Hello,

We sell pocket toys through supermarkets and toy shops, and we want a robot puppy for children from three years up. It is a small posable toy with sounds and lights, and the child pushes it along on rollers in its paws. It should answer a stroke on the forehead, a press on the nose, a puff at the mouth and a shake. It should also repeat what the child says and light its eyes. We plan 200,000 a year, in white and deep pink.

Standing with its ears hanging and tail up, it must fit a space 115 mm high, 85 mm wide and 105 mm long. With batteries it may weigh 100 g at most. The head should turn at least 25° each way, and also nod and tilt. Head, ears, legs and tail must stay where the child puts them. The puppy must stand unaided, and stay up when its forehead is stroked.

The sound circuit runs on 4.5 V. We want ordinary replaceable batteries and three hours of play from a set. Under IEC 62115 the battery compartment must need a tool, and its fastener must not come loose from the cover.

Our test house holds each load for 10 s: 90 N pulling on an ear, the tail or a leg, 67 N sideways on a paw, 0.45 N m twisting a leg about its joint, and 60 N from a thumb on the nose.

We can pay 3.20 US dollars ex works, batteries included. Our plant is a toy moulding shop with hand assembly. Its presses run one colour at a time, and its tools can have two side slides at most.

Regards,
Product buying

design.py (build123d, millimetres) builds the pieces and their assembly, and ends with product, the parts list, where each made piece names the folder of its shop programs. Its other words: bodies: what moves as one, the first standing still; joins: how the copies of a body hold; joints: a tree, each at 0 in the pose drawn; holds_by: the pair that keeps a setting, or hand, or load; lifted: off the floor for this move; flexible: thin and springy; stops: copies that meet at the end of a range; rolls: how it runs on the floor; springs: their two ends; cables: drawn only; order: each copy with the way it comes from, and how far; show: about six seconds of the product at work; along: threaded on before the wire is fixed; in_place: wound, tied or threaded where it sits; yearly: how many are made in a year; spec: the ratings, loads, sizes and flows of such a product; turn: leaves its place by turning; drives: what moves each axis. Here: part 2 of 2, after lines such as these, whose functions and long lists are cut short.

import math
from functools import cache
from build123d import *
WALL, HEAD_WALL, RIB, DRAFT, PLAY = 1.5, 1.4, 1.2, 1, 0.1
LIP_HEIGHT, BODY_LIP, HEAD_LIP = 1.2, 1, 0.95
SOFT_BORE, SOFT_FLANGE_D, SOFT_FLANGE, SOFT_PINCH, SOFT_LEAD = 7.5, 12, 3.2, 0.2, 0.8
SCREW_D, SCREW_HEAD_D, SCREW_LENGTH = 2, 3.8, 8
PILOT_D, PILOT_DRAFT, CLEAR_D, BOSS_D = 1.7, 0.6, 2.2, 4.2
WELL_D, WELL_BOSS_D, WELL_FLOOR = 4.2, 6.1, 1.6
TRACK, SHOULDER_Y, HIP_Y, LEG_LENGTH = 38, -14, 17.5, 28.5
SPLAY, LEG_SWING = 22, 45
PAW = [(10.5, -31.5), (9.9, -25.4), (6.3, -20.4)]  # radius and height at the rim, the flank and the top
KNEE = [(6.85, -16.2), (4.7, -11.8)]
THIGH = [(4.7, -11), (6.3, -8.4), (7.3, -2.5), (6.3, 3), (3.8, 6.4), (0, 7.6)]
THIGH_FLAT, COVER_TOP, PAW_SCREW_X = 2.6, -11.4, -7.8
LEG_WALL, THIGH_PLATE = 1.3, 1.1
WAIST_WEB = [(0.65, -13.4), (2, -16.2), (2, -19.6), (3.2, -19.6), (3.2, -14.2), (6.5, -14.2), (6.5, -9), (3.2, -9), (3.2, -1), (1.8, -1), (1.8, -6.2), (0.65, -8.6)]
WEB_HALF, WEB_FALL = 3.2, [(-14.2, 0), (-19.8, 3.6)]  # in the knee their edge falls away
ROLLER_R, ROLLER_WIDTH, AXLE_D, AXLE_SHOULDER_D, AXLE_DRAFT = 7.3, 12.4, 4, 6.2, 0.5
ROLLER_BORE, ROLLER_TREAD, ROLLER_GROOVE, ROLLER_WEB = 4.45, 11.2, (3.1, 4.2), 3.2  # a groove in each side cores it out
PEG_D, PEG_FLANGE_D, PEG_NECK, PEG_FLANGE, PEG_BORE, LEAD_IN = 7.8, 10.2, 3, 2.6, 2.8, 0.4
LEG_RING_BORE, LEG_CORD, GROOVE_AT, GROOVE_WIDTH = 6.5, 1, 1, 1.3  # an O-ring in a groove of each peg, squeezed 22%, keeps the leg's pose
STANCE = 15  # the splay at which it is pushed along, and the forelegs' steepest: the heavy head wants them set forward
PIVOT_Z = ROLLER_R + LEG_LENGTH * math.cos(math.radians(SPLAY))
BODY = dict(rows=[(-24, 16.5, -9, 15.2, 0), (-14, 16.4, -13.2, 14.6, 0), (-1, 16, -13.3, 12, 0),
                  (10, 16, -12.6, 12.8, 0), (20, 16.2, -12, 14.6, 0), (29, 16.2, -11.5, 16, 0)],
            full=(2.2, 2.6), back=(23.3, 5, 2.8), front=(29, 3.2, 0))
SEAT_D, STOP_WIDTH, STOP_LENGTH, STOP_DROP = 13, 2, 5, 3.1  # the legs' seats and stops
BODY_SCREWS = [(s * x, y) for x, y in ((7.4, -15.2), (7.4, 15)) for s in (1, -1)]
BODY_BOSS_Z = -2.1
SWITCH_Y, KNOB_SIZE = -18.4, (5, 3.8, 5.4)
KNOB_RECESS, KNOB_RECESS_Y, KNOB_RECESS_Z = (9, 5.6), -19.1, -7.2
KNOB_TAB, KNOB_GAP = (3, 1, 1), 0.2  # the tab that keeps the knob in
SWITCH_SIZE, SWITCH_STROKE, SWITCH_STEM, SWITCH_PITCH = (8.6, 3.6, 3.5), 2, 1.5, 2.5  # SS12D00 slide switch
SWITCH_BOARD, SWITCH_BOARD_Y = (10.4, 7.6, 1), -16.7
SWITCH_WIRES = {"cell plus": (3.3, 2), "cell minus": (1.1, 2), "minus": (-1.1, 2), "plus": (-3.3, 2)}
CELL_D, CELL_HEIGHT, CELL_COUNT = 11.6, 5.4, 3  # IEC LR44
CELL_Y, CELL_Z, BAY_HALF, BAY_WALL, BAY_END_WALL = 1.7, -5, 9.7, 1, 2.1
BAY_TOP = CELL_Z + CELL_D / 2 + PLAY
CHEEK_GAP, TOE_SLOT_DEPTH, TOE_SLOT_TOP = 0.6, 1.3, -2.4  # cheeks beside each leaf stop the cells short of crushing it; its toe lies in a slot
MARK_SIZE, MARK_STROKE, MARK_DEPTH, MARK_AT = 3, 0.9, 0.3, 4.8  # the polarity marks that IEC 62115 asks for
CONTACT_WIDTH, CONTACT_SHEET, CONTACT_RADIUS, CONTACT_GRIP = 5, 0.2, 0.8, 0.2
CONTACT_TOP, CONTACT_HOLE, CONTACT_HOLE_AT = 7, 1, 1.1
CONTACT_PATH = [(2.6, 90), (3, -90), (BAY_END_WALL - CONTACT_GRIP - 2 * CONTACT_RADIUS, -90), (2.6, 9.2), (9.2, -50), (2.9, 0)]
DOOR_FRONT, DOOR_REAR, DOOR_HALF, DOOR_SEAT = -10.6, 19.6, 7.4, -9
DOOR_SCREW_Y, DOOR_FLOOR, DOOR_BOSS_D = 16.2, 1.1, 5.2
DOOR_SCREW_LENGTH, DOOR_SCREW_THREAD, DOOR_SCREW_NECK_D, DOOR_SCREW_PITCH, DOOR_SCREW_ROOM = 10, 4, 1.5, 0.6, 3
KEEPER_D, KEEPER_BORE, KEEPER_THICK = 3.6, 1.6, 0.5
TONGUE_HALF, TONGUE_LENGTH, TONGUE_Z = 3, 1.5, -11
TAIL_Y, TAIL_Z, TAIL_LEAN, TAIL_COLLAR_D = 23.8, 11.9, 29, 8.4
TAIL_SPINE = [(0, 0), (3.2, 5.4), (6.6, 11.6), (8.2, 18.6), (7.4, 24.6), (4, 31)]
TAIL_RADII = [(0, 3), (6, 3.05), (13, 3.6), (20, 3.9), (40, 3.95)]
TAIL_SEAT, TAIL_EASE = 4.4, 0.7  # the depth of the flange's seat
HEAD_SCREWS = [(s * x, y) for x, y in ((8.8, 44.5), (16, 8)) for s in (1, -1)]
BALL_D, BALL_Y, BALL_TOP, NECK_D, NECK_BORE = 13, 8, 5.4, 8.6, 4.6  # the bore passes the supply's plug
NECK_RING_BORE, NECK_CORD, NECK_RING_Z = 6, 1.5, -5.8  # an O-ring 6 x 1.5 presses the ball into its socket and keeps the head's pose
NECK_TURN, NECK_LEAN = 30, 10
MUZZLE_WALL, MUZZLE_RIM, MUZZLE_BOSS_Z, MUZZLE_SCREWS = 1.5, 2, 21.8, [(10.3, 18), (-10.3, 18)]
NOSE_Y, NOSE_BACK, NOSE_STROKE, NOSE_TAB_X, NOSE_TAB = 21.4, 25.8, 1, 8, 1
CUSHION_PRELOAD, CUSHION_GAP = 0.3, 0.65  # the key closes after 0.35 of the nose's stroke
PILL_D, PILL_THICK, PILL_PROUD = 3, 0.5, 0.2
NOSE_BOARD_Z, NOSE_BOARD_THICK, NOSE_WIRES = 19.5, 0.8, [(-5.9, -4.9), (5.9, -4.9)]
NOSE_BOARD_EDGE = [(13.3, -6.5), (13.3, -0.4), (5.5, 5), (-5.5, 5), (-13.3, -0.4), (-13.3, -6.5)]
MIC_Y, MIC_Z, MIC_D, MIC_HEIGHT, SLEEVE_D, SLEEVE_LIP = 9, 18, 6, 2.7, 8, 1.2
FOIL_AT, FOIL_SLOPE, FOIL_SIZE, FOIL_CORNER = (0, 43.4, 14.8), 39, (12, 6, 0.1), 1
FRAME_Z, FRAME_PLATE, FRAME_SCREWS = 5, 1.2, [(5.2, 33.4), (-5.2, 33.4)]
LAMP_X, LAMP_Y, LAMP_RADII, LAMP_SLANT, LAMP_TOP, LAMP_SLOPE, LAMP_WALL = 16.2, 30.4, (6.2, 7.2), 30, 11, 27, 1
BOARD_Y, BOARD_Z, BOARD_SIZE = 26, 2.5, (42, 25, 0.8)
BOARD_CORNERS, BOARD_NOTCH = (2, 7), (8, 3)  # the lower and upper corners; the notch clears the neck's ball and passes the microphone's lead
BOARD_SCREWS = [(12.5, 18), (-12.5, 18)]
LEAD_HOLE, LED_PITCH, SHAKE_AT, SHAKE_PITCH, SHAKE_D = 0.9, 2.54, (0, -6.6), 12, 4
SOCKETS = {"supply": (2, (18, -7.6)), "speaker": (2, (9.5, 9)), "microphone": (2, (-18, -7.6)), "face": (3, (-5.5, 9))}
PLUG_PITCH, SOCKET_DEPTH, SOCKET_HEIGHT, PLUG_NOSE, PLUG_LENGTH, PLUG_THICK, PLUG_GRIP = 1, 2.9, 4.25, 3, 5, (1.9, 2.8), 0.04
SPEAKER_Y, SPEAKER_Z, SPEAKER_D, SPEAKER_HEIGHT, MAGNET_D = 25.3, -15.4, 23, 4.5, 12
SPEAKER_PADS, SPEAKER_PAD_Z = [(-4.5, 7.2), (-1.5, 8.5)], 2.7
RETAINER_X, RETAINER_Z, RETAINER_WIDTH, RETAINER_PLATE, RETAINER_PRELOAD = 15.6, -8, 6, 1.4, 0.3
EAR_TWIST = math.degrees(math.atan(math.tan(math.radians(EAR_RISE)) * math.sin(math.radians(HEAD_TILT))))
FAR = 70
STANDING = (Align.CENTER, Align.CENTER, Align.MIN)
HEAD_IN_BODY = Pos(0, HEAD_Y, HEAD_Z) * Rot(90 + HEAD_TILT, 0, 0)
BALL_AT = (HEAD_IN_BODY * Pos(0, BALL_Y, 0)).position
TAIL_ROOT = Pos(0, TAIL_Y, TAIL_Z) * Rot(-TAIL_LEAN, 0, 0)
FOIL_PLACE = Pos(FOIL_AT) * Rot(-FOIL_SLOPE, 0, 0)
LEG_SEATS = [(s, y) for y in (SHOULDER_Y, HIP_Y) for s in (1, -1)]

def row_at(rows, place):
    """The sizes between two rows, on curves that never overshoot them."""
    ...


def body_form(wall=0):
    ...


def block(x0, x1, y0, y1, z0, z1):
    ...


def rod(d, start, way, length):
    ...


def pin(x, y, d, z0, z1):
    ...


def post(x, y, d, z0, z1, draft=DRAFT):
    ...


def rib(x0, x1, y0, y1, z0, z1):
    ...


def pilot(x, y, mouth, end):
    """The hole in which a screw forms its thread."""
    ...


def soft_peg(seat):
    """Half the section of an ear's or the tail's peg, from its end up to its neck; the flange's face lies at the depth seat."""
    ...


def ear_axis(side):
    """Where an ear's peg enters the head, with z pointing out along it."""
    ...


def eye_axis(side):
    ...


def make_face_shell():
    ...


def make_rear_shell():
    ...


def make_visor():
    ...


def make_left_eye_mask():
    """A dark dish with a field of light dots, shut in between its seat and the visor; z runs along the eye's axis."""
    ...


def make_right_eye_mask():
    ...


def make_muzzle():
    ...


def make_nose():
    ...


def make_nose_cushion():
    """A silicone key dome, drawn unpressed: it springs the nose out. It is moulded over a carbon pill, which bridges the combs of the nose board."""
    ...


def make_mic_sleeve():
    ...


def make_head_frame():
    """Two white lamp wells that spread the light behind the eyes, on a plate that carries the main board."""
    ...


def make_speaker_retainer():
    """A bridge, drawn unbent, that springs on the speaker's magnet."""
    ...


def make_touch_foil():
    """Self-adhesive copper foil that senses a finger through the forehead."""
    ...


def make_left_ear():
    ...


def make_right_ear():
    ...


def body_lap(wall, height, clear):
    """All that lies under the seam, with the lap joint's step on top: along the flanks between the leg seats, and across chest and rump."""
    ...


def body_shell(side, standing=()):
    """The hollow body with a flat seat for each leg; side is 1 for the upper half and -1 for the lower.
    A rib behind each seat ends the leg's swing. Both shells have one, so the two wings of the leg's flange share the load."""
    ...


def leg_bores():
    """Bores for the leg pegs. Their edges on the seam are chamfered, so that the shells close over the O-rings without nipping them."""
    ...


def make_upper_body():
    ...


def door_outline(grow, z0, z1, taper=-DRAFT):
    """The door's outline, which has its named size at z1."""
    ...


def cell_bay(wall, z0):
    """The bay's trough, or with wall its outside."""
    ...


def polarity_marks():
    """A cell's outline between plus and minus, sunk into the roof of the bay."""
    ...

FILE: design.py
def make_lower_body():
    wide, deep, high = SWITCH_SIZE
    switch_seat, travel, screw_tip = BODY_BOSS_Z - high, SWITCH_STROKE + 0.7, DOOR_SEAT - DOOR_FLOOR + DOOR_SCREW_LENGTH
    standing = [post(x, y, WELL_BOSS_D, -16, BODY_BOSS_Z) for x, y in BODY_SCREWS]
    standing.append(rib(-wide / 2 - RIB, wide / 2 + RIB, SWITCH_Y - deep / 2 - 2, SWITCH_Y + deep / 2 + RIB, -16, BODY_BOSS_Z))
    standing.append(rib(-wide / 2, wide / 2, SWITCH_Y, SWITCH_Y + deep / 2 + 2 * RIB, -16, switch_seat - KNOB_GAP))
    standing.append(door_outline(RIB + 0.15, -16, DOOR_SEAT + RIB))
    with BuildPart() as shell:
        add(body_shell(-1, standing))
        add(body_lap(BODY_LIP + PLAY, LIP_HEIGHT, 0.4), mode=Mode.INTERSECT)
        add(leg_bores(), mode=Mode.SUBTRACT)
        # The door screw's boss with a web to the bay, and on it a rib under the tail's flange, which keeps the tail from being pushed in
        under_flange = Plane(TAIL_ROOT * Pos(0, 0, -TAIL_SEAT - SOFT_FLANGE - 2 * PLAY))
        back_stop = rib(-RIB / 2, RIB / 2, DOOR_SCREW_Y + 1.9, DOOR_SCREW_Y + 5.4, DOOR_SEAT + 0.2, 7).split(under_flange, Keep.BOTTOM)
        web = rib(-RIB, RIB, CELL_Y + BAY_HALF + BAY_END_WALL - 0.4, DOOR_SCREW_Y, DOOR_SEAT + 0.5, screw_tip + 0.7)
        add([post(0, DOOR_SCREW_Y, DOOR_BOSS_D, DOOR_SEAT + 0.5, screw_tip + 0.7), web, back_stop])
        # The cell bay, with a wall at each end for a contact
        add([cell_bay(BAY_WALL, DOOR_SEAT + 0.5), block(-2.4, 2.4, CELL_Y - MARK_AT - 2, CELL_Y + MARK_AT + 2, BAY_TOP + PLAY, BAY_TOP + BAY_WALL + MARK_DEPTH)])
        add([rib(-3.8, 3.8, CELL_Y + s * (BAY_HALF - 0.6), CELL_Y + s * (BAY_HALF + BAY_END_WALL + 0.2), DOOR_SEAT + 0.5, -1) for s in (1, -1)])
        add([door_outline(0.15, -16, DOOR_SEAT), cell_bay(0, DOOR_SEAT - 1), polarity_marks()], mode=Mode.SUBTRACT)
        half = CONTACT_WIDTH / 2 + 0.3
        windows = [block(-half, half, CELL_Y + s * BAY_HALF, CELL_Y + s * (BAY_HALF - 2.4), BAY_TOP - 0.5, CONTACT_TOP) for s in (1, -1)]
        windows += [rib(-half, half, CELL_Y + s * (BAY_HALF - 2.4), CELL_Y + s * BAY_HALF, DOOR_SEAT - 1, BAY_TOP - 0.5) for s in (1, -1)]
        windows += [rib(PLAY - half, half - PLAY, CELL_Y + s * (BAY_HALF - 1), CELL_Y + s * (BAY_HALF + TOE_SLOT_DEPTH), DOOR_SEAT - 1, TOE_SLOT_TOP) for s in (1, -1)]
        windows.append(block(-TONGUE_HALF - 0.2, TONGUE_HALF + 0.2, DOOR_FRONT - TONGUE_LENGTH - 0.4, DOOR_FRONT - 0.15, TONGUE_Z - 0.05, -5))
        add(windows, mode=Mode.SUBTRACT)
        add([rib(-3.2, 3.2, CELL_Y + s * BAY_HALF, CELL_Y + s * (BAY_HALF + BAY_END_WALL), -1, CONTACT_TOP) for s in (1, -1)])
        # The switch's pocket, the track of the knob's tab, and the knob's slot
        pocket = rib(-wide / 2 - 0.15, wide / 2 + 0.15, -deep / 2 - 0.15, deep / 2 + 0.15, BODY_BOSS_Z + 0.1, switch_seat)
        track = (KNOB_TAB[0] + travel) / 2
        pocket += rib(-track, track, 0, KNOB_SIZE[1] / 2 + KNOB_TAB[1] + KNOB_GAP, BODY_BOSS_Z + 0.1, switch_seat - KNOB_TAB[2] - 2 * KNOB_GAP)
        add(Pos(0, SWITCH_Y) * pocket, mode=Mode.SUBTRACT)
        with BuildSketch(Plane.XY.offset(switch_seat)):
            with Locations((0, SWITCH_Y)):
                RectangleRounded(KNOB_SIZE[0] + travel, KNOB_SIZE[1] + 2 * KNOB_GAP, 1.2)
        extrude(amount=-9, taper=-DRAFT, mode=Mode.SUBTRACT)
        with BuildSketch(Plane((0, KNOB_RECESS_Y, KNOB_RECESS_Z))):
            RectangleRounded(*KNOB_RECESS, 2)
        extrude(amount=-7, taper=-DRAFT, mode=Mode.SUBTRACT)
        holes = [post(x, y, WELL_D, -16, BODY_BOSS_Z - WELL_FLOOR) for x, y in BODY_SCREWS] + [pin(x, y, CLEAR_D, -6, 0) for x, y in BODY_SCREWS]
        # Under the door screw's pilot there is room for its thread when it is undone, and for its keeper
        mouth = screw_tip - DOOR_SCREW_THREAD
        holes += [pilot(0, DOOR_SCREW_Y, mouth, screw_tip + 1), post(0, DOOR_SCREW_Y, DOOR_SCREW_ROOM, DOOR_SEAT, mouth)]
        add(holes + [pin(0, DOOR_SCREW_Y, KEEPER_D + 0.3, DOOR_SEAT, DOOR_SEAT + KEEPER_THICK + 0.2)], mode=Mode.SUBTRACT)
    return shell.part


def make_battery_door():
    with BuildPart() as door:
        add(door_outline(0, -16, DOOR_SEAT, DRAFT))
        add(body_form(), mode=Mode.INTERSECT)
        add(block(-TONGUE_HALF, TONGUE_HALF, DOOR_FRONT - TONGUE_LENGTH, DOOR_FRONT + 1, TONGUE_Z, TONGUE_Z + RIB))
        add(rod(CELL_D + 2 * PLAY, (0, CELL_Y - BAY_HALF - 1, CELL_Z), (0, 1, 0), 2 * BAY_HALF + 0.2), mode=Mode.SUBTRACT)  # cradle for the cells
        add([pin(0, DOOR_SCREW_Y, WELL_D, -16, DOOR_SEAT - DOOR_FLOOR), pin(0, DOOR_SCREW_Y, CLEAR_D, -16, 0)], mode=Mode.SUBTRACT)
    return door.part


def make_switch_knob():
    wide, deep, high = KNOB_SIZE
    with BuildPart() as knob:
        with BuildSketch():
            RectangleRounded(wide, deep, 1.2)
        extrude(amount=-high, taper=DRAFT)
        fillet(knob.edges().group_by(Axis.Z)[0], 0.9)
        add(block(-KNOB_TAB[0] / 2, KNOB_TAB[0] / 2, 0, deep / 2 + KNOB_TAB[1], -KNOB_TAB[2], 0))
        with BuildSketch():
            Rectangle(SWITCH_STEM + 0.2, SWITCH_STEM + 0.2)
        extrude(amount=-3, mode=Mode.SUBTRACT)
    return knob.part


def make_tail():
    """Soft; it is drawn tip first through the rump from inside, until its collar springs out and its flange meets the seat. z runs along the peg."""
    spine = Edge.make_spline([Vector(0, y, z).rotate(Axis.X, TAIL_LEAN) for y, z in TAIL_SPINE], tangents=[(0, 0, 1), Vector(0, -0.55, 0.85).rotate(Axis.X, TAIL_LEAN)])
    tip = TAIL_RADII[-1][1]
    shank = spine.length - tip
    stations = [(0.4 + (shank - 0.4) * k / 20, 1) for k in range(20)] + [(shank + tip * math.sin(a), math.cos(a)) for a in map(math.radians, range(0, 85, 12))]
    peg, collar = (SOFT_BORE + SOFT_PINCH) / 2, TAIL_COLLAR_D / 2
    with BuildPart() as tail:
        add(Solid.make_loft([Wire.make_circle(size * row_at(TAIL_RADII, run)[0], Plane(spine @ (run / spine.length), x_dir=(1, 0, 0), z_dir=spine % (run / spine.length)))
                             for run, size in stations]))
        with BuildSketch(Plane.XZ):
            Polygon(*soft_peg(TAIL_SEAT), (peg, 0), (collar, 0), (collar, 0.4), (collar - 1.5, 1.8), (0, 1.8), align=None)
        revolve(axis=Axis.Z)
    return tail.part


# Legs

ACROSS_LEG = Plane.YZ  # its z is the leg's x, and its y the leg's z


@cache
def leg_form(wall=0):
    """Paw, knee and thigh, turned about the leg's axis; with wall, the room inside, open at the sole."""
    (rim, sole), flank, ankle = PAW
    knee, cuff = KNEE
    ankle, cuff = (ankle[0] - wall, ankle[1] - 0.7 * wall), (cuff[0] - wall, cuff[1] - 0.3 * wall)
    thigh = [(r - wall * min(r / 5, 1), z - wall * max(z, 0) / THIGH[-1][1]) for r, z in THIGH]
    with BuildPart() as form:
        with BuildSketch(Plane.XZ):
            with BuildLine():
                Polyline(thigh[-1], (0, sole), (rim - wall, sole))
                ThreePointArc((rim - wall, sole), (flank[0] - wall, flank[1] - 0.3 * wall), ankle)
                ThreePointArc(ankle, (knee[0] - wall, knee[1]), cuff)
                Line(cuff, thigh[0])
                Spline(thigh, tangents=((0.6, 0.8), (-1, 0)), tangent_scalars=(1, 1))
            make_face()
        revolve(axis=Axis.Z)
    return form.part


def thigh_opening(wall):
    """The outline of the thigh's open side, which the cover's plate closes."""
    return (leg_form(wall) & Plane.YZ * Face.make_rect(FAR, FAR) & block(-1, 1, -FAR, FAR, COVER_TOP - 1, FAR)).face()


def wing_reach():
    """How far the wings of a leg's flange stand above and below its pivot."""
    apex, swing = STOP_WIDTH / 2, math.radians(LEG_SWING)
    return math.sqrt(PEG_FLANGE_D ** 2 / 4 - apex ** 2) * math.cos(swing) - apex * math.sin(swing)


def make_leg():
    swing = math.radians(LEG_SWING)
    neck_end, web_edge, axle_end = -THIGH_FLAT - PEG_NECK, THIGH_PLATE + PLAY / 2 - THIGH_FLAT, PAW_SCREW_X + RIB + 0.2
    with BuildPart() as webs:
        with BuildSketch(ACROSS_LEG.offset(web_edge)):
            Polygon(*WAIST_WEB, align=None)
            mirror(about=Plane.YZ)
        extrude(amount=8, taper=-AXLE_DRAFT)
        with BuildSketch(Plane.XZ):
            Polygon(*((web_edge + fall, z) for z, fall in WEB_FALL), (-FAR, WEB_FALL[1][0]), (-FAR, WEB_FALL[0][0]), align=None)
        extrude(amount=FAR, both=True, mode=Mode.SUBTRACT)
        add([block(-FAR, 0, s * WEB_HALF, s * FAR, -FAR, COVER_TOP) for s in (1, -1)], mode=Mode.SUBTRACT)
    with BuildPart() as leg:
        add(leg_form())
        add([block(-FAR, -THIGH_FLAT, -FAR, FAR, COVER_TOP, FAR), block(-FAR, 0, -FAR, FAR, -FAR, COVER_TOP)], mode=Mode.SUBTRACT)
        add(leg_form(LEG_WALL), mode=Mode.SUBTRACT)
        extrude(thigh_opening(LEG_WALL - PLAY), amount=4, dir=(-1, 0, 0), mode=Mode.SUBTRACT)
        # The peg's boss with a bridge behind the flange's wings, the waist's webs, and the roller's axle with its shoulder
        standing = [post(0, 0, PEG_D + 0.1, 9, -THIGH_FLAT), rib(-9, 9, -wing_reach(), wing_reach(), 9, -THIGH_FLAT),
                    post(0, -LEG_LENGTH, AXLE_D, 12, axle_end, AXLE_DRAFT), post(0, -LEG_LENGTH, AXLE_SHOULDER_D, 12, ROLLER_WIDTH / 2 + 0.2)]
        add([feature & leg_form(LEG_WALL / 2) for feature in (*(ACROSS_LEG * feature for feature in standing), *webs.solids())])
        # The peg, with the groove of its O-ring
        groove = -THIGH_FLAT - GROOVE_AT
        add([ACROSS_LEG * pin(0, 0, d, z0, z1) for d, z0, z1 in ((PEG_D, -THIGH_FLAT, groove), (LEG_RING_BORE, groove, neck_end), (PEG_D, groove - GROOVE_WIDTH, neck_end))])
        with BuildPart(mode=Mode.PRIVATE) as flange:
            with BuildSketch(ACROSS_LEG.offset(neck_end)):
                Circle(PEG_FLANGE_D / 2)
            extrude(amount=-PEG_FLANGE)
            chamfer(flange.edges().group_by(Axis.X)[0], LEAD_IN)
            # Two notches, whose sides lie flat on the body's stops at the ends of the swing
            with BuildSketch(ACROSS_LEG.offset(neck_end)):
                with PolarLocations(STOP_WIDTH / 2 / math.sin(swing), 2, 90):
                    Polygon((0, 0), *((-9 * math.cos(a), 9 * math.sin(a)) for a in (swing, 0, -swing)), align=None)
                Circle(STOP_DROP - 0.2, mode=Mode.SUBTRACT)
            extrude(amount=-PEG_FLANGE, mode=Mode.SUBTRACT)
        add(flange.part)
        add([ACROSS_LEG * post(0, 0, PEG_BORE, -9, 5.4, AXLE_DRAFT), ACROSS_LEG * pilot(0, -LEG_LENGTH, axle_end, PAW_SCREW_X + SCREW_LENGTH + 3)], mode=Mode.SUBTRACT)
    return leg.part


def make_leg_cover():
    with BuildPart() as room:
        add(leg_form(LEG_WALL))
        add(block(-FAR, FAR, -FAR, FAR, COVER_TOP - PLAY - RIB, FAR), mode=Mode.SUBTRACT)
        add(ACROSS_LEG * post(0, -LEG_LENGTH, AXLE_SHOULDER_D + 0.2, -12, PAW_SCREW_X + RIB + 0.2), mode=Mode.SUBTRACT)
        add(block(THIGH_PLATE - THIGH_FLAT, 0, -WEB_HALF - PLAY, WEB_HALF + PLAY, COVER_TOP - 2, COVER_TOP))  # fits over the leg's webs, which locate it
    with BuildPart() as cover:
        add(leg_form())
        add(block(-FAR, 0, -FAR, FAR, -FAR, COVER_TOP - PLAY), mode=Mode.INTERSECT)
        extrude(Pos(-THIGH_FLAT, 0, 0) * thigh_opening(LEG_WALL), amount=THIGH_PLATE, dir=(1, 0, 0))
        add([room.part, block(-FAR, FAR, -FAR, FAR, -wing_reach() - 2 * PLAY, FAR)], mode=Mode.SUBTRACT)
        holes = [pin(0, 0, PEG_D + 0.4, -4, 0), pin(0, -LEG_LENGTH, WELL_D, -12, PAW_SCREW_X), pin(0, -LEG_LENGTH, CLEAR_D, -12, 0)]
        add([ACROSS_LEG * hole for hole in holes], mode=Mode.SUBTRACT)
    return cover.part


def make_roller():
    """The same either way round: its bore and grooves widen from the middle toward both sides."""
    hub, tread = ROLLER_GROOVE
    bore, side, web, slope = ROLLER_BORE / 2, ROLLER_WIDTH / 2, ROLLER_WEB / 2, math.tan(math.radians(AXLE_DRAFT + 0.1))
    with BuildPart() as roller:
        with BuildSketch(Plane.XZ):
            Circle(ROLLER_R)
            Polygon((bore, 0), (ROLLER_R + 1, 0), (ROLLER_R + 1, ROLLER_TREAD / 2), (tread, ROLLER_TREAD / 2), (tread - slope * (side - web), web),
                    (hub + slope * (side - web), web), (hub, side), (bore + slope * side, side), align=None, mode=Mode.INTERSECT)
            mirror(about=Plane.XZ)
        revolve(axis=Axis.Z)
    return roller.part


# Electrics

TAG_END = Vector(CONTACT_GRIP / 2 - BAY_END_WALL - CONTACT_SHEET - CONTACT_RADIUS - CONTACT_PATH[0][0], -CONTACT_PATH[1][0] - CONTACT_RADIUS - CONTACT_SHEET / 2)


def make_cell_contact():
    """A spring clip that straddles the bay's end wall; its leaf presses on the cell, and its solder tag stands free behind. y points to the cell."""
    middle = CONTACT_RADIUS + CONTACT_SHEET / 2
    with BuildPart() as contact:
        with BuildSketch(Plane.YZ):
            with BuildLine():
                at, way = TAG_END, Vector(1, 0)
                for length, turn in CONTACT_PATH:
                    at = Line(at, at + way * length) @ 1
                    if turn:
                        bend = JernArc(at, way, middle, turn)
                        at, way = bend @ 1, bend % 1
            trace(line_width=CONTACT_SHEET)
        extrude(amount=CONTACT_WIDTH / 2, both=True)
        add(pin(0, TAG_END.X + CONTACT_HOLE_AT, CONTACT_HOLE, TAG_END.Y - 0.5, TAG_END.Y + 0.5), mode=Mode.SUBTRACT)
    return contact.part


def bare_board(edge, thickness, screws, leads):
    with BuildPart() as board:
        with BuildSketch():
            Polygon(*edge, align=None)
            for places, d in ((screws, CLEAR_D), (leads, LEAD_HOLE)):
                if places:
                    with Locations(places):
                        Circle(d / 2, mode=Mode.SUBTRACT)
        extrude(amount=thickness)
    return board.part


def cut_corners(wide, deep, corner):
    half = [(wide / 2 - corner, -deep / 2), (wide / 2, corner - deep / 2), (wide / 2, deep / 2 - corner), (wide / 2 - corner, deep / 2)]
    return half + [(-x, y) for x, y in half[::-1]]


def main_board_edge(margin=0):
    (low, high), (notch, rise) = BOARD_CORNERS, BOARD_NOTCH
    x, y = BOARD_SIZE[0] / 2 - margin, BOARD_SIZE[1] / 2 - margin
    half = [(notch - rise / 2 + margin, rise - y), (notch + rise / 2 + margin, -y), (x - low, -y), (x, low - y), (x, y - high), (x - high, y)]
    return half + [(-x, y) for x, y in half[::-1]]


BOARD_EDGE = main_board_edge()
BOARD_HOLES = [(x, y - BOARD_Y) for x, y in BOARD_SCREWS]
LED_PLACES = [(s * LAMP_X, LAMP_Y - BOARD_Y) for s in (1, -1)]
NOSE_BOARD_HOLES = [(x, y - NOSE_Y) for x, y in MUZZLE_SCREWS]
SWITCH_BOARD_EDGE = cut_corners(*SWITCH_BOARD[:2], 0.6)
SWITCH_PINS = [(k * SWITCH_PITCH, SWITCH_Y - SWITCH_BOARD_Y) for k in (-1, 0, 1)]


def make_main_board():
    leads = [(x + s * LED_PITCH / 2, y) for x, y in LED_PLACES for s in (1, -1)] + [(SHAKE_AT[0] + s * SHAKE_PITCH / 2, SHAKE_AT[1]) for s in (1, -1)]
    return bare_board(BOARD_EDGE, BOARD_SIZE[2], BOARD_HOLES, leads)


def make_nose_board():
    return bare_board(NOSE_BOARD_EDGE, NOSE_BOARD_THICK, NOSE_BOARD_HOLES, NOSE_WIRES)


def make_switch_board():
    return bare_board(SWITCH_BOARD_EDGE, SWITCH_BOARD[2], [], SWITCH_PINS + list(SWITCH_WIRES.values()))


# Bought parts

def pan_head_screw(shank):
    """A pan head with a cross recess, on a shank whose half section runs from the tip to the head."""
    head = SCREW_HEAD_D / 2
    with BuildPart() as screw:
        with BuildSketch(Plane.XZ):
            Polygon(*shank, (head, 0), (head, 0.96), (1.3, 1.66), (0, 1.66), align=None)
        revolve(axis=Axis.Z)
        with BuildSketch(Plane.XY.offset(1.66)):
            Rectangle(2, 0.5)
            Rectangle(0.5, 2)
        extrude(amount=-0.9, mode=Mode.SUBTRACT)
    return screw.part


def make_screw():
    """A thread-forming screw for plastics."""
    return pan_head_screw([(0, -SCREW_LENGTH), (0.2, -SCREW_LENGTH), (SCREW_D / 2, 1.6 - SCREW_LENGTH), (SCREW_D / 2, 0)])


def make_door_screw():
    """A captive screw for plastics: its thread is rolled on the tip only, and stands over the neck."""
    tip, neck, thread = -DOOR_SCREW_LENGTH, DOOR_SCREW_NECK_D / 2, SCREW_D / 2
    return pan_head_screw([(0, tip), (neck - 0.1, tip), (thread, tip + 0.4), (thread, tip + DOOR_SCREW_THREAD), (neck, tip + DOOR_SCREW_THREAD), (neck, 0)])


def make_screw_keeper():
    with BuildPart() as keeper:
        with BuildSketch():
            Circle(KEEPER_D / 2)
            Circle(KEEPER_BORE / 2, mode=Mode.SUBTRACT)
        extrude(amount=KEEPER_THICK)
    return keeper.part


def make_contact_pill():
    with BuildPart() as pill:
        Cylinder(PILL_D / 2, PILL_THICK, align=STANDING)
    return pill.part


def plug_nose(ways, grip=0):
    """The section of a JST SH plug where it enters its socket; a rib keys it."""
    with BuildSketch() as nose:
        Rectangle((ways + 1) * PLUG_PITCH - grip, PLUG_THICK[0] - 0.4 - grip)
        with Locations((0, 0.2)):
            Rectangle(ways * PLUG_PITCH - grip, PLUG_THICK[0] - grip)
    return nose.sketch


def make_socket(ways):
    """JST SH, top entry; z = 0 is the face on the board."""
    nose = Plane.XY.offset(SOCKET_HEIGHT) * plug_nose(ways, PLUG_GRIP)
    with BuildPart() as socket:
        Box((ways + 2) * PLUG_PITCH, SOCKET_DEPTH, SOCKET_HEIGHT, align=STANDING)
        extrude(nose, amount=-PLUG_NOSE, mode=Mode.SUBTRACT)
    return socket.part


def make_plug(ways):
    """JST SH, crimped on its lead; z = 0 is the shoulder that meets the socket."""
    nose = plug_nose(ways)
    with BuildPart() as plug:
        Box((ways + 1) * PLUG_PITCH, PLUG_THICK[1], PLUG_LENGTH - PLUG_NOSE, align=STANDING)
        extrude(nose, amount=-PLUG_NOSE)
    return plug.part


def make_o_ring(bore, cord):
    with BuildPart() as ring:
        Torus((bore + cord) / 2, cord / 2)
    return ring.part


def make_cell():
    """IEC LR44; the can, on z = 0, is the plus pole."""
    with BuildPart() as cell:
        Cylinder(CELL_D / 2, CELL_HEIGHT - 0.4, align=STANDING)
        fillet(cell.edges().filter_by(GeomType.CIRCLE), 0.4)
        Cylinder(4.4, CELL_HEIGHT, align=STANDING)
    return cell.part


def make_led():
    with BuildPart() as led:
        Cylinder(1.5, 5.16, align=STANDING)
        fillet(led.edges().sort_by(Axis.Z)[-1], 1.4)
        Cylinder(1.9, 1, align=STANDING)
        with BuildSketch():
            with GridLocations(LED_PITCH, 0, 2, 1):
                Rectangle(0.5, 0.5)
        extrude(amount=-4)
    return led.part


def make_shake_switch():
    """A rolling-ball switch that lies on the board, its two leads bent down."""
    with BuildPart() as switch:
        with Locations((0, 0, SHAKE_D / 2)):
            Cylinder(SHAKE_D / 2, SHAKE_PITCH - 3, rotation=(0, 90, 0))
            Box(SHAKE_PITCH + 0.5, 0.5, 0.5)
        add([block(s * SHAKE_PITCH / 2 - 0.25, s * SHAKE_PITCH / 2 + 0.25, -0.25, 0.25, -BOARD_SIZE[2] - 0.8, SHAKE_D / 2) for s in (1, -1)])
    return switch.part


def make_microphone():
    with BuildPart() as microphone:
        Cylinder(MIC_D / 2, MIC_HEIGHT, align=STANDING)
        chamfer(microphone.edges().filter_by(GeomType.CIRCLE), 0.2)
        with GridLocations(2, 0, 2, 1):
            Cylinder(0.5, 0.8)
    return microphone.part


def make_speaker():
    """Its film cone faces -z; two solder pads lie on the back of the frame."""
    rim, magnet = SPEAKER_D / 2, MAGNET_D / 2
    with BuildPart() as speaker:
        with BuildSketch(Plane.XZ):
            Polygon((0, 0.4), (4, 1.1), (rim - 1.2, 0.5), (rim - 1.2, 0), (rim, 0), (rim, 2), (magnet, 2.4), (magnet, SPEAKER_HEIGHT), (0, SPEAKER_HEIGHT), align=None)
        revolve(axis=Axis.Z)
        add([block(x - 1, x + 1, y - 1, y + 1, 1.5, SPEAKER_PAD_Z) for x, y in SPEAKER_PADS])
    return speaker.part


def make_switch_case():
    """SS12D00 slide switch; z = 0 is the face on the board, and the stem points to -z."""
    wide, deep, high = SWITCH_SIZE
    with BuildPart() as case:
        with BuildSketch():
            Rectangle(wide, deep)
        extrude(amount=-high)
        with BuildSketch():
            with GridLocations(SWITCH_PITCH, 0, 3, 1):
                Rectangle(0.6, 0.3)
        extrude(amount=SWITCH_BOARD[2] + 1.2)
        add([block(-2.8, 2.8, -1.25, 1.25, -1.2, 0.4 - high), block(-1.75, 1.75, -0.8, 0.8, -2, -high)], mode=Mode.SUBTRACT)
    return case.part


def make_switch_slider():
    high = SWITCH_SIZE[2]
    with BuildPart() as slider:
        add(block(-1.8, 1.8, -1.2, 1.2, -1.25, 0.45 - high))
        with BuildSketch(Plane.XY.offset(-2)):
            Rectangle(SWITCH_STEM, SWITCH_STEM)
        extrude(amount=2 - high - 3)
    return slider.part


# Where the pieces stand

ON_BODY = Pos(0, 0, PIVOT_Z)
ON_HEAD = ON_BODY * HEAD_IN_BODY
FLIP = Rot(0, 180, 0)
ON_BOARD = ON_HEAD * Pos(0, BOARD_Y, BOARD_Z) * FLIP
ON_SOCKETS = {name: ON_BOARD * Pos(*place, BOARD_SIZE[2]) * Rot(0, 0, 180 * (place[1] < 0)) for name, (_, place) in SOCKETS.items()}
ON_PLUGS = {name: place * Pos(0, 0, SOCKET_HEIGHT) for name, place in ON_SOCKETS.items()}
PAIRS = [name for name, (ways, _) in SOCKETS.items() if ways == 2]
ON_NOSE_BOARD = ON_HEAD * Pos(0, NOSE_Y, NOSE_BOARD_Z)
ON_FOIL = ON_HEAD * FOIL_PLACE * FLIP
ON_SPEAKER = ON_HEAD * Pos(0, SPEAKER_Y, SPEAKER_Z)
ON_SWITCH = ON_BODY * Pos(0, SWITCH_Y, BODY_BOSS_Z)
ON_SWITCH_BOARD = ON_BODY * Pos(0, SWITCH_BOARD_Y, BODY_BOSS_Z)
ON_SLIDER = ON_SWITCH * Pos(-SWITCH_STROKE / 2, 0, 0)
ON_LEGS = [Pos(s * TRACK / 2, y, PIVOT_Z) * Rot(math.copysign(SPLAY, y), 0, 0) * Rot(0, 0, 90 - 90 * s) for s, y in LEG_SEATS]
ON_EARS = [Pos((ON_HEAD * ear_axis(s).location).position) * Rot(0, 0, -s * EAR_TWIST) for s in (1, -1)]
ON_CONTACTS = [ON_BODY * Pos(0, CELL_Y - s * BAY_HALF, CONTACT_TOP) * Rot(0, 0, 90 - 90 * s) for s in (1, -1)]
ON_CELLS = [ON_BODY * Pos(0, CELL_Y + (k - CELL_COUNT / 2) * CELL_HEIGHT, CELL_Z) * Rot(-90, 0, 0) for k in range(CELL_COUNT)]

if __name__ == "__main__":
    leg, cover, roller, contact, cell, led = make_leg(), make_leg_cover(), make_roller(), make_cell_contact(), make_cell(), make_led()
    screw, leg_ring, socket, plug = make_screw(), make_o_ring(LEG_RING_BORE, LEG_CORD), make_socket(2), make_plug(2)
    assembly = Compound(children=[
        ON_BODY * make_lower_body(),  # Lower body-1
        ON_BODY * make_upper_body(),  # Upper body-1
        ON_BODY * make_battery_door(),  # Battery door-1
        *[place * contact for place in ON_CONTACTS],  # Cell contact
        *[place * cell for place in ON_CELLS],  # Cell
        ON_SWITCH * make_switch_case(),  # Switch case-1
        ON_SLIDER * make_switch_slider(),  # Switch slider-1
        ON_SLIDER * Pos(0, 0, -SWITCH_SIZE[2] - KNOB_GAP) * make_switch_knob(),  # Switch knob-1
        ON_SWITCH_BOARD * make_switch_board(),  # Switch board-1
        ON_BODY * TAIL_ROOT * make_tail(),  # Tail-1
        *[place * leg for place in ON_LEGS],  # Leg
        *[place * cover for place in ON_LEGS],  # Leg cover
        *[place * Pos(0, 0, -LEG_LENGTH) * Rot(0, 90, 0) * roller for place in ON_LEGS],  # Roller
        *[place * Pos(-THIGH_FLAT - GROOVE_AT - GROOVE_WIDTH / 2, 0, 0) * Rot(0, 90, 0) * leg_ring for place in ON_LEGS],  # Leg ring
        ON_HEAD * Pos(0, BALL_Y, NECK_RING_Z) * make_o_ring(NECK_RING_BORE, NECK_CORD),  # Neck ring-1
        ON_HEAD * make_face_shell(),  # Face shell-1
        ON_HEAD * make_rear_shell(),  # Rear shell-1
        ON_HEAD * make_visor(),  # Visor-1
        ON_HEAD * eye_axis(1) * make_left_eye_mask(),  # Left eye mask-1
        ON_HEAD * eye_axis(-1) * make_right_eye_mask(),  # Right eye mask-1
        ON_HEAD * make_muzzle(),  # Muzzle-1
        ON_HEAD * make_nose(),  # Nose-1
        ON_NOSE_BOARD * make_nose_board(),  # Nose board-1
        ON_NOSE_BOARD * Pos(0, 0, NOSE_BOARD_THICK) * make_nose_cushion(),  # Nose cushion-1
        ON_NOSE_BOARD * Pos(0, 0, NOSE_BOARD_THICK + CUSHION_GAP) * make_contact_pill(),  # Contact pill-1
        ON_HEAD * Pos(0, MIC_Y, MIC_Z) * make_microphone(),  # Microphone-1
        ON_HEAD * Pos(0, MIC_Y, MIC_Z) * make_mic_sleeve(),  # Microphone sleeve-1
        ON_FOIL * make_touch_foil(),  # Touch foil-1
        ON_HEAD * make_head_frame(),  # Head frame-1
        ON_BOARD * make_main_board(),  # Main board-1
        *[ON_BOARD * Pos(place) * FLIP * led for place in LED_PLACES],  # Eye LED
        ON_BOARD * Pos(*SHAKE_AT, BOARD_SIZE[2]) * make_shake_switch(),  # Shake switch-1
        *[ON_SOCKETS[name] * socket for name in PAIRS],  # Socket
        *[ON_PLUGS[name] * plug for name in PAIRS],  # Plug
        ON_SOCKETS["face"] * make_socket(3),  # Face socket-1
        ON_PLUGS["face"] * make_plug(3),  # Face plug-1
        ON_SPEAKER * make_speaker(),  # Speaker-1
        ON_HEAD * Pos(0, SPEAKER_Y, RETAINER_Z) * make_speaker_retainer(),  # Speaker retainer-1
        ON_EARS[0] * make_left_ear(),  # Left ear-1
        ON_EARS[1] * make_right_ear(),  # Right ear-1
        *[place * Pos(PAW_SCREW_X, 0, -LEG_LENGTH) * Rot(0, -90, 0) * screw for place in ON_LEGS],  # Paw screw
        *[ON_BODY * Pos(x, y, BODY_BOSS_Z - WELL_FLOOR) * FLIP * screw for x, y in BODY_SCREWS],  # Body screw
        ON_BODY * Pos(0, DOOR_SCREW_Y, DOOR_SEAT - DOOR_FLOOR) * FLIP * make_door_screw(),  # Door screw-1
        ON_BODY * Pos(0, DOOR_SCREW_Y, DOOR_SEAT) * make_screw_keeper(),  # Screw keeper-1
        *[ON_HEAD * Pos(x, y, -WELL_FLOOR) * FLIP * screw for x, y in HEAD_SCREWS],  # Head screw
        *[ON_HEAD * Pos(x, y, NOSE_BOARD_Z) * FLIP * screw for x, y in MUZZLE_SCREWS],  # Muzzle screw
        *[ON_HEAD * Pos(x, y, FRAME_Z) * FLIP * screw for x, y in FRAME_SCREWS],  # Frame screw
        *[ON_HEAD * Pos(x, y, BOARD_Z - BOARD_SIZE[2]) * FLIP * screw for x, y in BOARD_SCREWS],  # Board screw
        *[ON_HEAD * Pos(s * RETAINER_X, SPEAKER_Y, RETAINER_Z + RETAINER_PLATE) * screw for s in (1, -1)],  # Retainer screw
    ])


def at(place, x=0, y=0, z=0):
    return list((place * Pos(x, y, z)).position)


def way(place, x, y, z):
    return list((Vector(at(place, x, y, z)) - place.position).normalized())


def copies(name, count):
    return [f"{name}-{k + 1}" for k in range(count)]


def made(folder, material, finish):
    return {"folder": folder, "material": material, "finish": finish}


def put(names, coming_from=None, travel=30):
    return {"put": names if isinstance(names, list) else [names], **({"from": coming_from, "travel": travel} if coming_from else {})}


def wire(colour, *points):
    """30 AWG stranded wire through (body, frame, point, direction)."""
    return {"d": 0.6, "finish": f"{colour} plastic", "through": [[body, at(place, *point), way(place, *heading)] for body, place, point, heading in points]}


def plug_way(name, k):
    """Where the wire of way k enters a plug."""
    return "head", ON_PLUGS[name], ((k - (SOCKETS[name][0] - 1) / 2) * PLUG_PITCH, 0, PLUG_LENGTH - PLUG_NOSE), (0, 0, -1)


def in_head(*places):
    return [("head", ON_HEAD, point, heading) for point, heading in places]


def switch_pad(name, heading):
    return "body", ON_SWITCH_BOARD, (*SWITCH_WIRES[name], SWITCH_BOARD[2]), (0, 0, heading)


def up_the_neck(k):
    """Through the ball's bore, and in a slack loop to the supply's plug."""
    x = 1.6 * k - 0.8
    return [("body", ON_BODY, (x, BALL_AT.Y, 10), (0, 0, 1)), ("body", ON_BODY, (x, BALL_AT.Y, BALL_AT.Z + BALL_TOP - 1), (0, 0, 1)),
            *in_head(((x - 0.5, 15.2 + k, -5.5), (-0.2, 0.2, -1)), ((-6, 16 + k, -10), (-1, 0, -0.2)), ((-14, 17.4 + k, -10), (-1, 0.1, 0.2))), plug_way("supply", k)]


def over_the_board(k):
    """Over the main board's upper edge, and in a loop to the face's plug."""
    return [*in_head(((k - 0.5, 40.2, 2), (0, 0, -1)), ((k + 3, 39, -6.8), (0.3, -0.6, -1))), plug_way("face", 2 - k)]


WHITE, PINK, SOFT_PINK = "#f2f2f0 plastic", "#e03c6e plastic", "#f53884 plastic"
UP, DOWN, FORWARD, BACKWARD = [0, 0, 1], [0, 0, -1], way(ON_HEAD, 0, 0, 1), way(ON_HEAD, 0, 0, -1)
LEGS = ["left foreleg", "right foreleg", "left hind leg", "right hind leg"]
LEG_JOINTS = ["left shoulder", "right shoulder", "left hip", "right hip"]
LEG_RANGES = [[end - math.copysign(SPLAY, y) for end in (-LEG_SWING, LEG_SWING if y > 0 else -STANCE)] for _, y in LEG_SEATS]
EARS = [("left ear", "Left ear-1", ON_HEAD * ear_axis(1).location), ("right ear", "Right ear-1", ON_HEAD * ear_axis(-1).location)]
TAG = (0, TAG_END.X + CONTACT_HOLE_AT, TAG_END.Y + CONTACT_SHEET / 2)
SCREWS = [f"{name} screw" for name in ("Paw", "Body", "Head", "Muzzle", "Frame", "Board", "Retainer")]
TAIL_WAY = [[0, a[0] - b[0], a[1] - b[1]] for a, b in zip(TAIL_SPINE, TAIL_SPINE[1:])] + [[0, 0, -20]]
SOCKET_COPIES, PLUG_COPIES = (dict(zip([*PAIRS, "face"], [*copies(name, len(PAIRS)), f"Face {name.lower()}-1"])) for name in ("Socket", "Plug"))
SLIDE_SWITCH = "slide switch SS12D00 with detent, 30 V 0.3 A"

product = {
    "name": "Interactive robot puppy",
    "yearly": 200000,
    "pieces": {
        "Lower body": made("lower_body", "ABS", WHITE),
        "Upper body": made("upper_body", "ABS", WHITE),
        "Battery door": made("battery_door", "ABS", WHITE),
        "Cell contact": {**made("cell_contact", "spring steel", "nickel"), "flexible": True},
        "Switch knob": made("switch_knob", "ABS", "black plastic"),
        "Switch board": made("switch_board", "FR4", "green plastic"),

        "Tail": made("tail", "TPE", SOFT_PINK),
        "Leg": made("leg", "ABS", PINK),
        "Leg cover": made("leg_cover", "ABS", PINK),
        "Roller": made("roller", "PP", PINK),
        "Face shell": made("face_shell", "ABS", WHITE),
        "Rear shell": made("rear_shell", "ABS", WHITE),
        "Visor": made("visor", "PC", "#f2749a clear"),
        "Left eye mask": made("left_eye_mask", "ABS", "#141012 plastic"),
        "Right eye mask": made("right_eye_mask", "ABS", "#141012 plastic"),
        "Muzzle": made("muzzle", "ABS", PINK),
        "Nose": made("nose", "ABS", WHITE),
        "Nose board": made("nose_board", "FR4", "green plastic"),
        "Nose cushion": made("nose_cushion", "silicone", "grey rubber"),
        "Microphone sleeve": made("mic_sleeve", "silicone", "black rubber"),
        "Touch foil": made("touch_foil", "copper", "copper"),
        "Head frame": made("head_frame", "ABS", WHITE),
        "Main board": made("main_board", "FR4", "green plastic"),
        "Speaker retainer": {**made("speaker_retainer", "ABS", WHITE), "flexible": True},
        "Left ear": made("left_ear", "TPE", SOFT_PINK),
        "Right ear": made("right_ear", "TPE", SOFT_PINK),
        "Cell": {"bought": "alkaline button cell LR44 1.5 V 150 mAh", "material": "steel", "finish": "nickel", "grams": 2},
        "Switch case": {"bought": SLIDE_SWITCH, "finish": "nickel", "grams": 0.25},
        "Switch slider": {"bought": SLIDE_SWITCH, "finish": "black plastic", "grams": 0.05},
        "Microphone": {"bought": "electret microphone 6 x 2.7, 4.5 V", "finish": "aluminium", "grams": 0.2},
        "Speaker": {"bought": "film speaker 23 x 4.5, 16 ohm 0.25 W", "finish": "dark grey plastic", "grams": 3},
        "Shake switch": {"bought": "rolling-ball shake switch 4 x 9, 12 V 20 mA", "finish": "brass", "grams": 0.4},
        "Eye LED": {"bought": "LED 3"},
        "Leg ring": {"bought": f"ORING {LEG_RING_BORE}x{LEG_CORD}", "material": "silicone", "finish": "grey rubber"},
        "Neck ring": {"bought": f"ORING {NECK_RING_BORE}x{NECK_CORD}", "material": "silicone", "finish": "grey rubber"},
        "Contact pill": {"bought": f"conductive carbon pill for keypads {PILL_D} x {PILL_THICK}, 100 ohm", "material": "silicone", "finish": "black rubber"},
        "Socket": {"bought": "socket JST SH BM02B-SRSS-TB, 2-way, 50 V 1 A", "material": "PA6", "finish": "ivory plastic", "grams": 0.06},
        "Face socket": {"bought": "socket JST SH BM03B-SRSS-TB, 3-way, 50 V 1 A", "material": "PA6", "finish": "ivory plastic", "grams": 0.08},
        "Plug": {"bought": "plug JST SH SHR-02V-S with crimp contacts, 2-way, 50 V 1 A", "material": "PA6", "finish": "white plastic", "grams": 0.04},
        "Face plug": {"bought": "plug JST SH SHR-03V-S with crimp contacts, 3-way, 50 V 1 A", "material": "PA6", "finish": "white plastic", "grams": 0.05},
        "Door screw": {"bought": f"captive thread-forming pan head screw {SCREW_D} x {DOOR_SCREW_LENGTH}, neck {DOOR_SCREW_NECK_D}", "material": "steel", "finish": "zinc steel",
                       "threads": [{"male": True, "d": SCREW_D, "pitch": -DOOR_SCREW_PITCH, "from": [0, 0, DOOR_SCREW_THREAD - DOOR_SCREW_LENGTH], "to": [0, 0, -DOOR_SCREW_LENGTH]}]},
        "Screw keeper": {"bought": f"nylon push-on retaining washer for a 2 mm screw, {KEEPER_BORE} x {KEEPER_D} x {KEEPER_THICK}", "material": "PA6", "finish": "white plastic",
                         "flexible": True},
        **{name: {"bought": f"TAPPING {SCREW_D}x{SCREW_LENGTH}"} for name in SCREWS},
    },
    "bodies": {
        "body": ["Lower body-1", "Upper body-1"],
        "head": ["Face shell-1", "Rear shell-1", "Visor-1", "Left eye mask-1", "Right eye mask-1", "Muzzle-1", "Nose board-1", "Nose cushion-1", "Microphone-1",
                 "Microphone sleeve-1", "Touch foil-1", "Head frame-1", "Main board-1", "Shake switch-1", "Speaker-1", "Speaker retainer-1", "Neck ring-1", *copies("Eye LED", 2),
                 "Contact pill-1", *SOCKET_COPIES.values(), *PLUG_COPIES.values(),
                 *copies("Head screw", 4), *(copy for name in ("Muzzle", "Frame", "Board", "Retainer") for copy in copies(f"{name} screw", 2))],
        "nose": ["Nose-1"],
        "tail": ["Tail-1"],
        "slider": ["Switch slider-1", "Switch knob-1"],
        **{name: [ear] for name, ear, _ in EARS},
        **{name: [f"Leg-{k}", f"Leg cover-{k}", f"Paw screw-{k}", f"Leg ring-{k}"] for k, name in enumerate(LEGS, 1)},
        **{f"{name} roller": [f"Roller-{k}"] for k, name in enumerate(LEGS, 1)},
    },
    "joins": [
        *[[contact, "Lower body-1", "clamp"] for contact in copies("Cell contact", 2)],
        ["Switch case-1", "Switch board-1", "solder"],
        ["Contact pill-1", "Nose cushion-1", "overmould"],
        *[[PLUG_COPIES[name], SOCKET_COPIES[name], "press"] for name in SOCKETS],
        ["Neck ring-1", "Rear shell-1", "press"],
        ["Visor-1", "Face shell-1", "snap"],
        ["Touch foil-1", "Face shell-1", "glue"],
        ["Microphone-1", "Microphone sleeve-1", "press"],
        ["Microphone sleeve-1", "Face shell-1", "press"],
        *[[part, "Main board-1", "solder"] for part in ("Shake switch-1", *copies("Eye LED", 2), *SOCKET_COPIES.values())],
    ],
    "joints": [
        {"name": "neck", "type": "ball", "on": "body", "moves": "head", "at": at(ON_HEAD, 0, BALL_Y), "axis": UP, "holds_by": ["Neck ring-1", "Upper body-1"],
         "range": {"tilt": [-NECK_LEAN, NECK_LEAN], "lean": [-NECK_LEAN, NECK_LEAN], "turn": [-NECK_TURN, NECK_TURN]}},
        *[{"name": name, "type": "hinge", "on": "head", "moves": name, "at": at(peg), "axis": way(peg, 0, 0, 1), "holds_by": [ear, "Face shell-1"]} for name, ear, peg in EARS],
        {"name": "nose", "type": "slide", "on": "head", "moves": "nose", "at": at(ON_HEAD, 0, NOSE_Y, NOSE_BACK), "axis": BACKWARD, "range": [0, NOSE_STROKE]},
        {"name": "tail", "type": "hinge", "on": "body", "moves": "tail", "at": at(ON_BODY * TAIL_ROOT), "axis": way(TAIL_ROOT, 0, 0, 1), "holds_by": ["Tail-1", "Upper body-1"]},
        {"name": "power", "type": "slide", "on": "body", "moves": "slider", "at": at(ON_SLIDER, 0, 0, -2), "axis": [1, 0, 0], "range": [0, SWITCH_STROKE],
         "holds_by": ["Switch slider-1", "Switch case-1"]},
        *[{"name": joint, "type": "hinge", "on": "body", "moves": leg, "at": at(place), "axis": [1, 0, 0], "range": swing, "lifted": True, "holds_by": [f"Leg ring-{k}", "Upper body-1"]}
          for k, (joint, leg, place, swing) in enumerate(zip(LEG_JOINTS, LEGS, ON_LEGS, LEG_RANGES), 1)],
        *[{"name": f"{leg} roller", "type": "hinge", "on": leg, "moves": f"{leg} roller", "at": at(place, 0, 0, -LEG_LENGTH), "axis": [1, 0, 0]} for leg, place in zip(LEGS, ON_LEGS)],
    ],
    "stops": [
        *[{"joint": joint, "at": end, "between": [f"Leg-{k}", "Lower body-1"]} for k, (joint, swing) in enumerate(zip(LEG_JOINTS, LEG_RANGES), 1) for end in swing],
        {"joint": "nose", "at": 0, "between": ["Nose-1", "Muzzle-1"]},
        {"joint": "nose", "at": NOSE_STROKE, "between": ["Nose-1", "Face shell-1"]},
        *[{"joint": "power", "at": end, "between": ["Switch slider-1", "Switch case-1"]} for end in (0, SWITCH_STROKE)],
    ],
    "springs": [{"copy": "Nose cushion-1", "from": ["head", at(ON_NOSE_BOARD, 0, 0, NOSE_BOARD_THICK)], "to": ["nose", at(ON_HEAD, 0, NOSE_Y, NOSE_BACK)]}],
    "drives": [],
    "rolls": {"along": [0, -1, 0], "wheels": [[f"{leg} roller", f"Roller-{k}"] for k, leg in enumerate(LEGS, 1)]},
    # One rail: 4.5 V from three LR44 cells; about 20 mA with the eyes lit, the same in a song's quiet passages, and 45 mA at its loudest peaks.
    # The cells' own resistance holds a short circuit under 0.5 A, so there is no fuse. Front contact (plus) and rear contact (minus) go to
    # the switch board, and a pair goes from there through the neck to socket J1 of the main board, where D4 guards against reversed cells.
    # A pair goes from the speaker to J2 (bridge amplifier U3), a pair from the microphone to J3 (filtered bias, preamplifier Q1), and the
    # nose board's pair and the touch foil's wire to J4 (inputs of U1). The eye LEDs and the shake switch sit on the main board.
    # Each lead is soldered to its part before that is fitted, and plugs into the back of the main board, which the open head lays bare.
    # A dab of glue relieves each soldered end; it is not drawn
    "cables": [
        wire("red", ("body", ON_CONTACTS[0], TAG, (0, 0, 1)), ("body", ON_BODY, (2, -13.2, 5.6), (1, -0.6, 0)), switch_pad("cell plus", -1)),
        wire("black", ("body", ON_CONTACTS[1], TAG, (0, 0, 1)), ("body", ON_BODY, (2.2, 15.6, 5.2), (1, -0.3, 0)), ("body", ON_BODY, (4.3, 12.6, 5.2), (0, -1, 0)),
             ("body", ON_BODY, (4.3, -9.5, 7), (0, -1, 0)), ("body", ON_BODY, (2, -14, 7.4), (-0.8, -0.8, -0.6)), switch_pad("cell minus", -1)),
        *[wire(colour, switch_pad(name, 1), *up_the_neck(k)) for k, (colour, name) in enumerate((("red", "plus"), ("black", "minus")))],
        *[wire(colour, *in_head(((2 * k - 1, MIC_Y, MIC_Z - 0.4), (0, 0, -1)), ((2 * k - 1, MIC_Y + 0.6, MIC_Z - 2.5), (0, 0.6, -1)), ((2.5 + k, 14.6, 9), (0.5, 0.4, -1)),
                                ((6 + k, 14.8, 2), (0.2, 0, -1)), ((9 + k, 14.8 + k, -7), (0.7, 0, -1)), ((15, 17.4 + k, -9.6), (1, 0.2, 0.3))), plug_way("microphone", k))
          for k, colour in enumerate(("blue", "black"))],
        *[wire("white", ("head", ON_NOSE_BOARD, (*pad, 0), (0, 0, -1)), *in_head(((pad[0] / 2, 20, 12), (-pad[0] / 12, 1, -0.6)), ((k - 0.5, 34, 9.5), (0, 1, 0))), *over_the_board(k))
          for k, pad in enumerate(NOSE_WIRES)],
        wire("green", ("head", ON_FOIL, (-2, 0, FOIL_SIZE[2]), (0, 0, 1)), *over_the_board(2)),
        *[wire("yellow", ("head", ON_SPEAKER, (*pad, SPEAKER_PAD_Z), (0, 0, 1)),  # slack enough to plug it in with the rear shell lying aside
               *in_head(((pad[0] - 3, 32.4 + k, -10.4), (-1, 0, 0)), ((-17, 30.4 + k, -9.5), (-1, -0.2, 0.4)), ((-20.5 - k, 30.2, -5.8 + k), (0, 0, 1)),
                        ((-16.5, 31 + k, -3.2), (1, 0.2, -0.3)), ((-12.4, 33.6 + k, -7.2), (1, 0.4, -0.4))), plug_way("speaker", k)) for k, pad in enumerate(SPEAKER_PADS)],
    ],
    # The face shell lies face down in a nest while the head is closed: the ears grip their seats, one arm holds the body, the other brings the rear shell.
    "order": [
        {"group": "switch", "steps": [put(["Switch case-1", "Switch slider-1"]), put("Switch board-1", UP)]},
        *[{"group": leg, "steps": [put(f"Leg-{k}"), *(put(f"{name}-{k}", way(place, -1, 0, 0)) for name in ("Roller", "Leg cover", "Paw screw")),
                                   {"put": [f"Leg ring-{k}"], "in_place": "opened"}]}
          for k, (leg, place) in enumerate(zip(LEGS, ON_LEGS), 1)],
        {"group": "back", "steps": [put("Upper body-1"), {"put": ["Tail-1"], "path": TAIL_WAY}]},
        {"group": "body", "steps": [
            put("Lower body-1"),
            *[{"put": [name], "path": [[0, 0, 4.2], [0, 0.7 * s, 0], [0, 0, 20]]} for name, s in zip(copies("Cell contact", 2), (1, -1))],
            put("Switch knob-1", UP),
            put("@switch", UP),
            *[{"put": [f"@{leg}"], "path": [[0, 0, 4.8], [20 * s, 0, 0]]} for leg, (s, _) in zip(LEGS, LEG_SEATS)],
            put("@back", UP),
            put(copies("Body screw", 4), DOWN)]},
        {"group": "main board", "steps": [put("Main board-1"), put(list(SOCKET_COPIES.values()), BACKWARD), put(copies("Eye LED", 2), FORWARD), put("Shake switch-1", BACKWARD)]},
        {"group": "microphone", "steps": [put("Microphone sleeve-1"), put("Microphone-1", BACKWARD)]},
        {"group": "muzzle", "steps": [put("Muzzle-1"), put("Nose-1", BACKWARD)]},
        {"group": "key", "steps": [put("Contact pill-1"), put("Nose cushion-1", FORWARD)]},
        {"group": "back of the head", "steps": [put("Rear shell-1"), put("Speaker-1", FORWARD), put("Speaker retainer-1", FORWARD), put(copies("Retainer screw", 2), FORWARD),
                                                put("Neck ring-1", FORWARD)]},
        put("Face shell-1"),
        put("Touch foil-1", BACKWARD),
        put(["Left eye mask-1", "Right eye mask-1"], FORWARD),
        put("Visor-1", FORWARD),
        put("@microphone", FORWARD),
        put("@muzzle", FORWARD),
        put("@key", BACKWARD),
        put("Nose board-1", BACKWARD),
        put(copies("Muzzle screw", 2), BACKWARD),
        put("Head frame-1", BACKWARD),
        put(copies("Frame screw", 2), BACKWARD),
        put("@main board", BACKWARD),
        put(copies("Board screw", 2), BACKWARD),
        put([PLUG_COPIES["microphone"], PLUG_COPIES["face"]], BACKWARD),
        put(["Left ear-1", "Right ear-1"], BACKWARD),
        put("@body", BACKWARD, 40),
        put([PLUG_COPIES["supply"], PLUG_COPIES["speaker"]], BACKWARD, 12),
        {"put": ["@back of the head"], "path": [[16 * v for v in BACKWARD], [0, 0, 60]]},
        put(copies("Head screw", 4), BACKWARD),
        *[put(cell, DOWN) for cell in ("Cell-1", "Cell-3", "Cell-2")],
        put("Screw keeper-1", DOWN),  # the screw's first driving forces it over the thread, onto the neck
        {**put("Battery door-1", [0, 0.6, -0.8]), "turn": {"at": at(ON_BODY, 0, DOOR_FRONT, BODY["rows"][2][2]), "axis": [1, 0, 0], "angle": -25}},
        put("Door screw-1", DOWN),
    ],
    "show": [
        {"move": {"power": SWITCH_STROKE}, "seconds": 0.3},
        {"move": {"nose": NOSE_STROKE}, "seconds": 0.3},
        {"light": True, "move": {"nose": 0}, "seconds": 0.4},
        {"move": {"neck.turn": 28, "left ear": 45, "right ear": -45, "tail": 60}, "seconds": 0.9},
        {"move": {"neck.turn": -28, "tail": -60}, "seconds": 1},
        {"move": {"neck.turn": 0, "neck.lean": 8, "left ear": 0, "right ear": 0, "tail": 0}, "seconds": 0.7},
        {"move": {"neck.lean": 0, "neck.tilt": 8, **{joint: -math.copysign(SPLAY - STANCE, y) for joint, (_, y) in zip(LEG_JOINTS, LEG_SEATS)}}, "seconds": 0.7},
        {"move": {"neck.tilt": 0, "roll": 60}, "seconds": 1.4},
        {"move": {joint: 0 for joint in LEG_JOINTS}, "seconds": 0.6},
    ],
    "spec": {"size": [None, None, 100], "grams": 75, "volts": CELL_COUNT * 1.5, "loads": [
        {"on": "Leg-1", "newtons": 90, "way": way(ON_LEGS[0], 0, 0, -1), "at": at(ON_LEGS[0], 0, 0, KNEE[0][1])},
        {"on": "Leg-2", "newtons": 67, "way": [-1, 0, 0], "at": at(ON_LEGS[1], 0, 0, -LEG_LENGTH)},
        {"on": "Leg-3", "newtons": 16, "way": way(ON_LEGS[2], 0, 1, 0), "at": at(ON_LEGS[2], PAW[0][0], 0, -LEG_LENGTH)},
        {"on": "Left ear-1", "newtons": 90, "way": way(EARS[0][2], 0, 0, 1), "at": at(EARS[0][2], 0, 0, 3)},
        {"on": "Tail-1", "newtons": 90, "way": way(TAIL_ROOT, 0, 0, 1), "at": at(ON_BODY * TAIL_ROOT, 0, 0, 5)},
        {"on": "Nose-1", "newtons": 60, "way": BACKWARD}]},
}
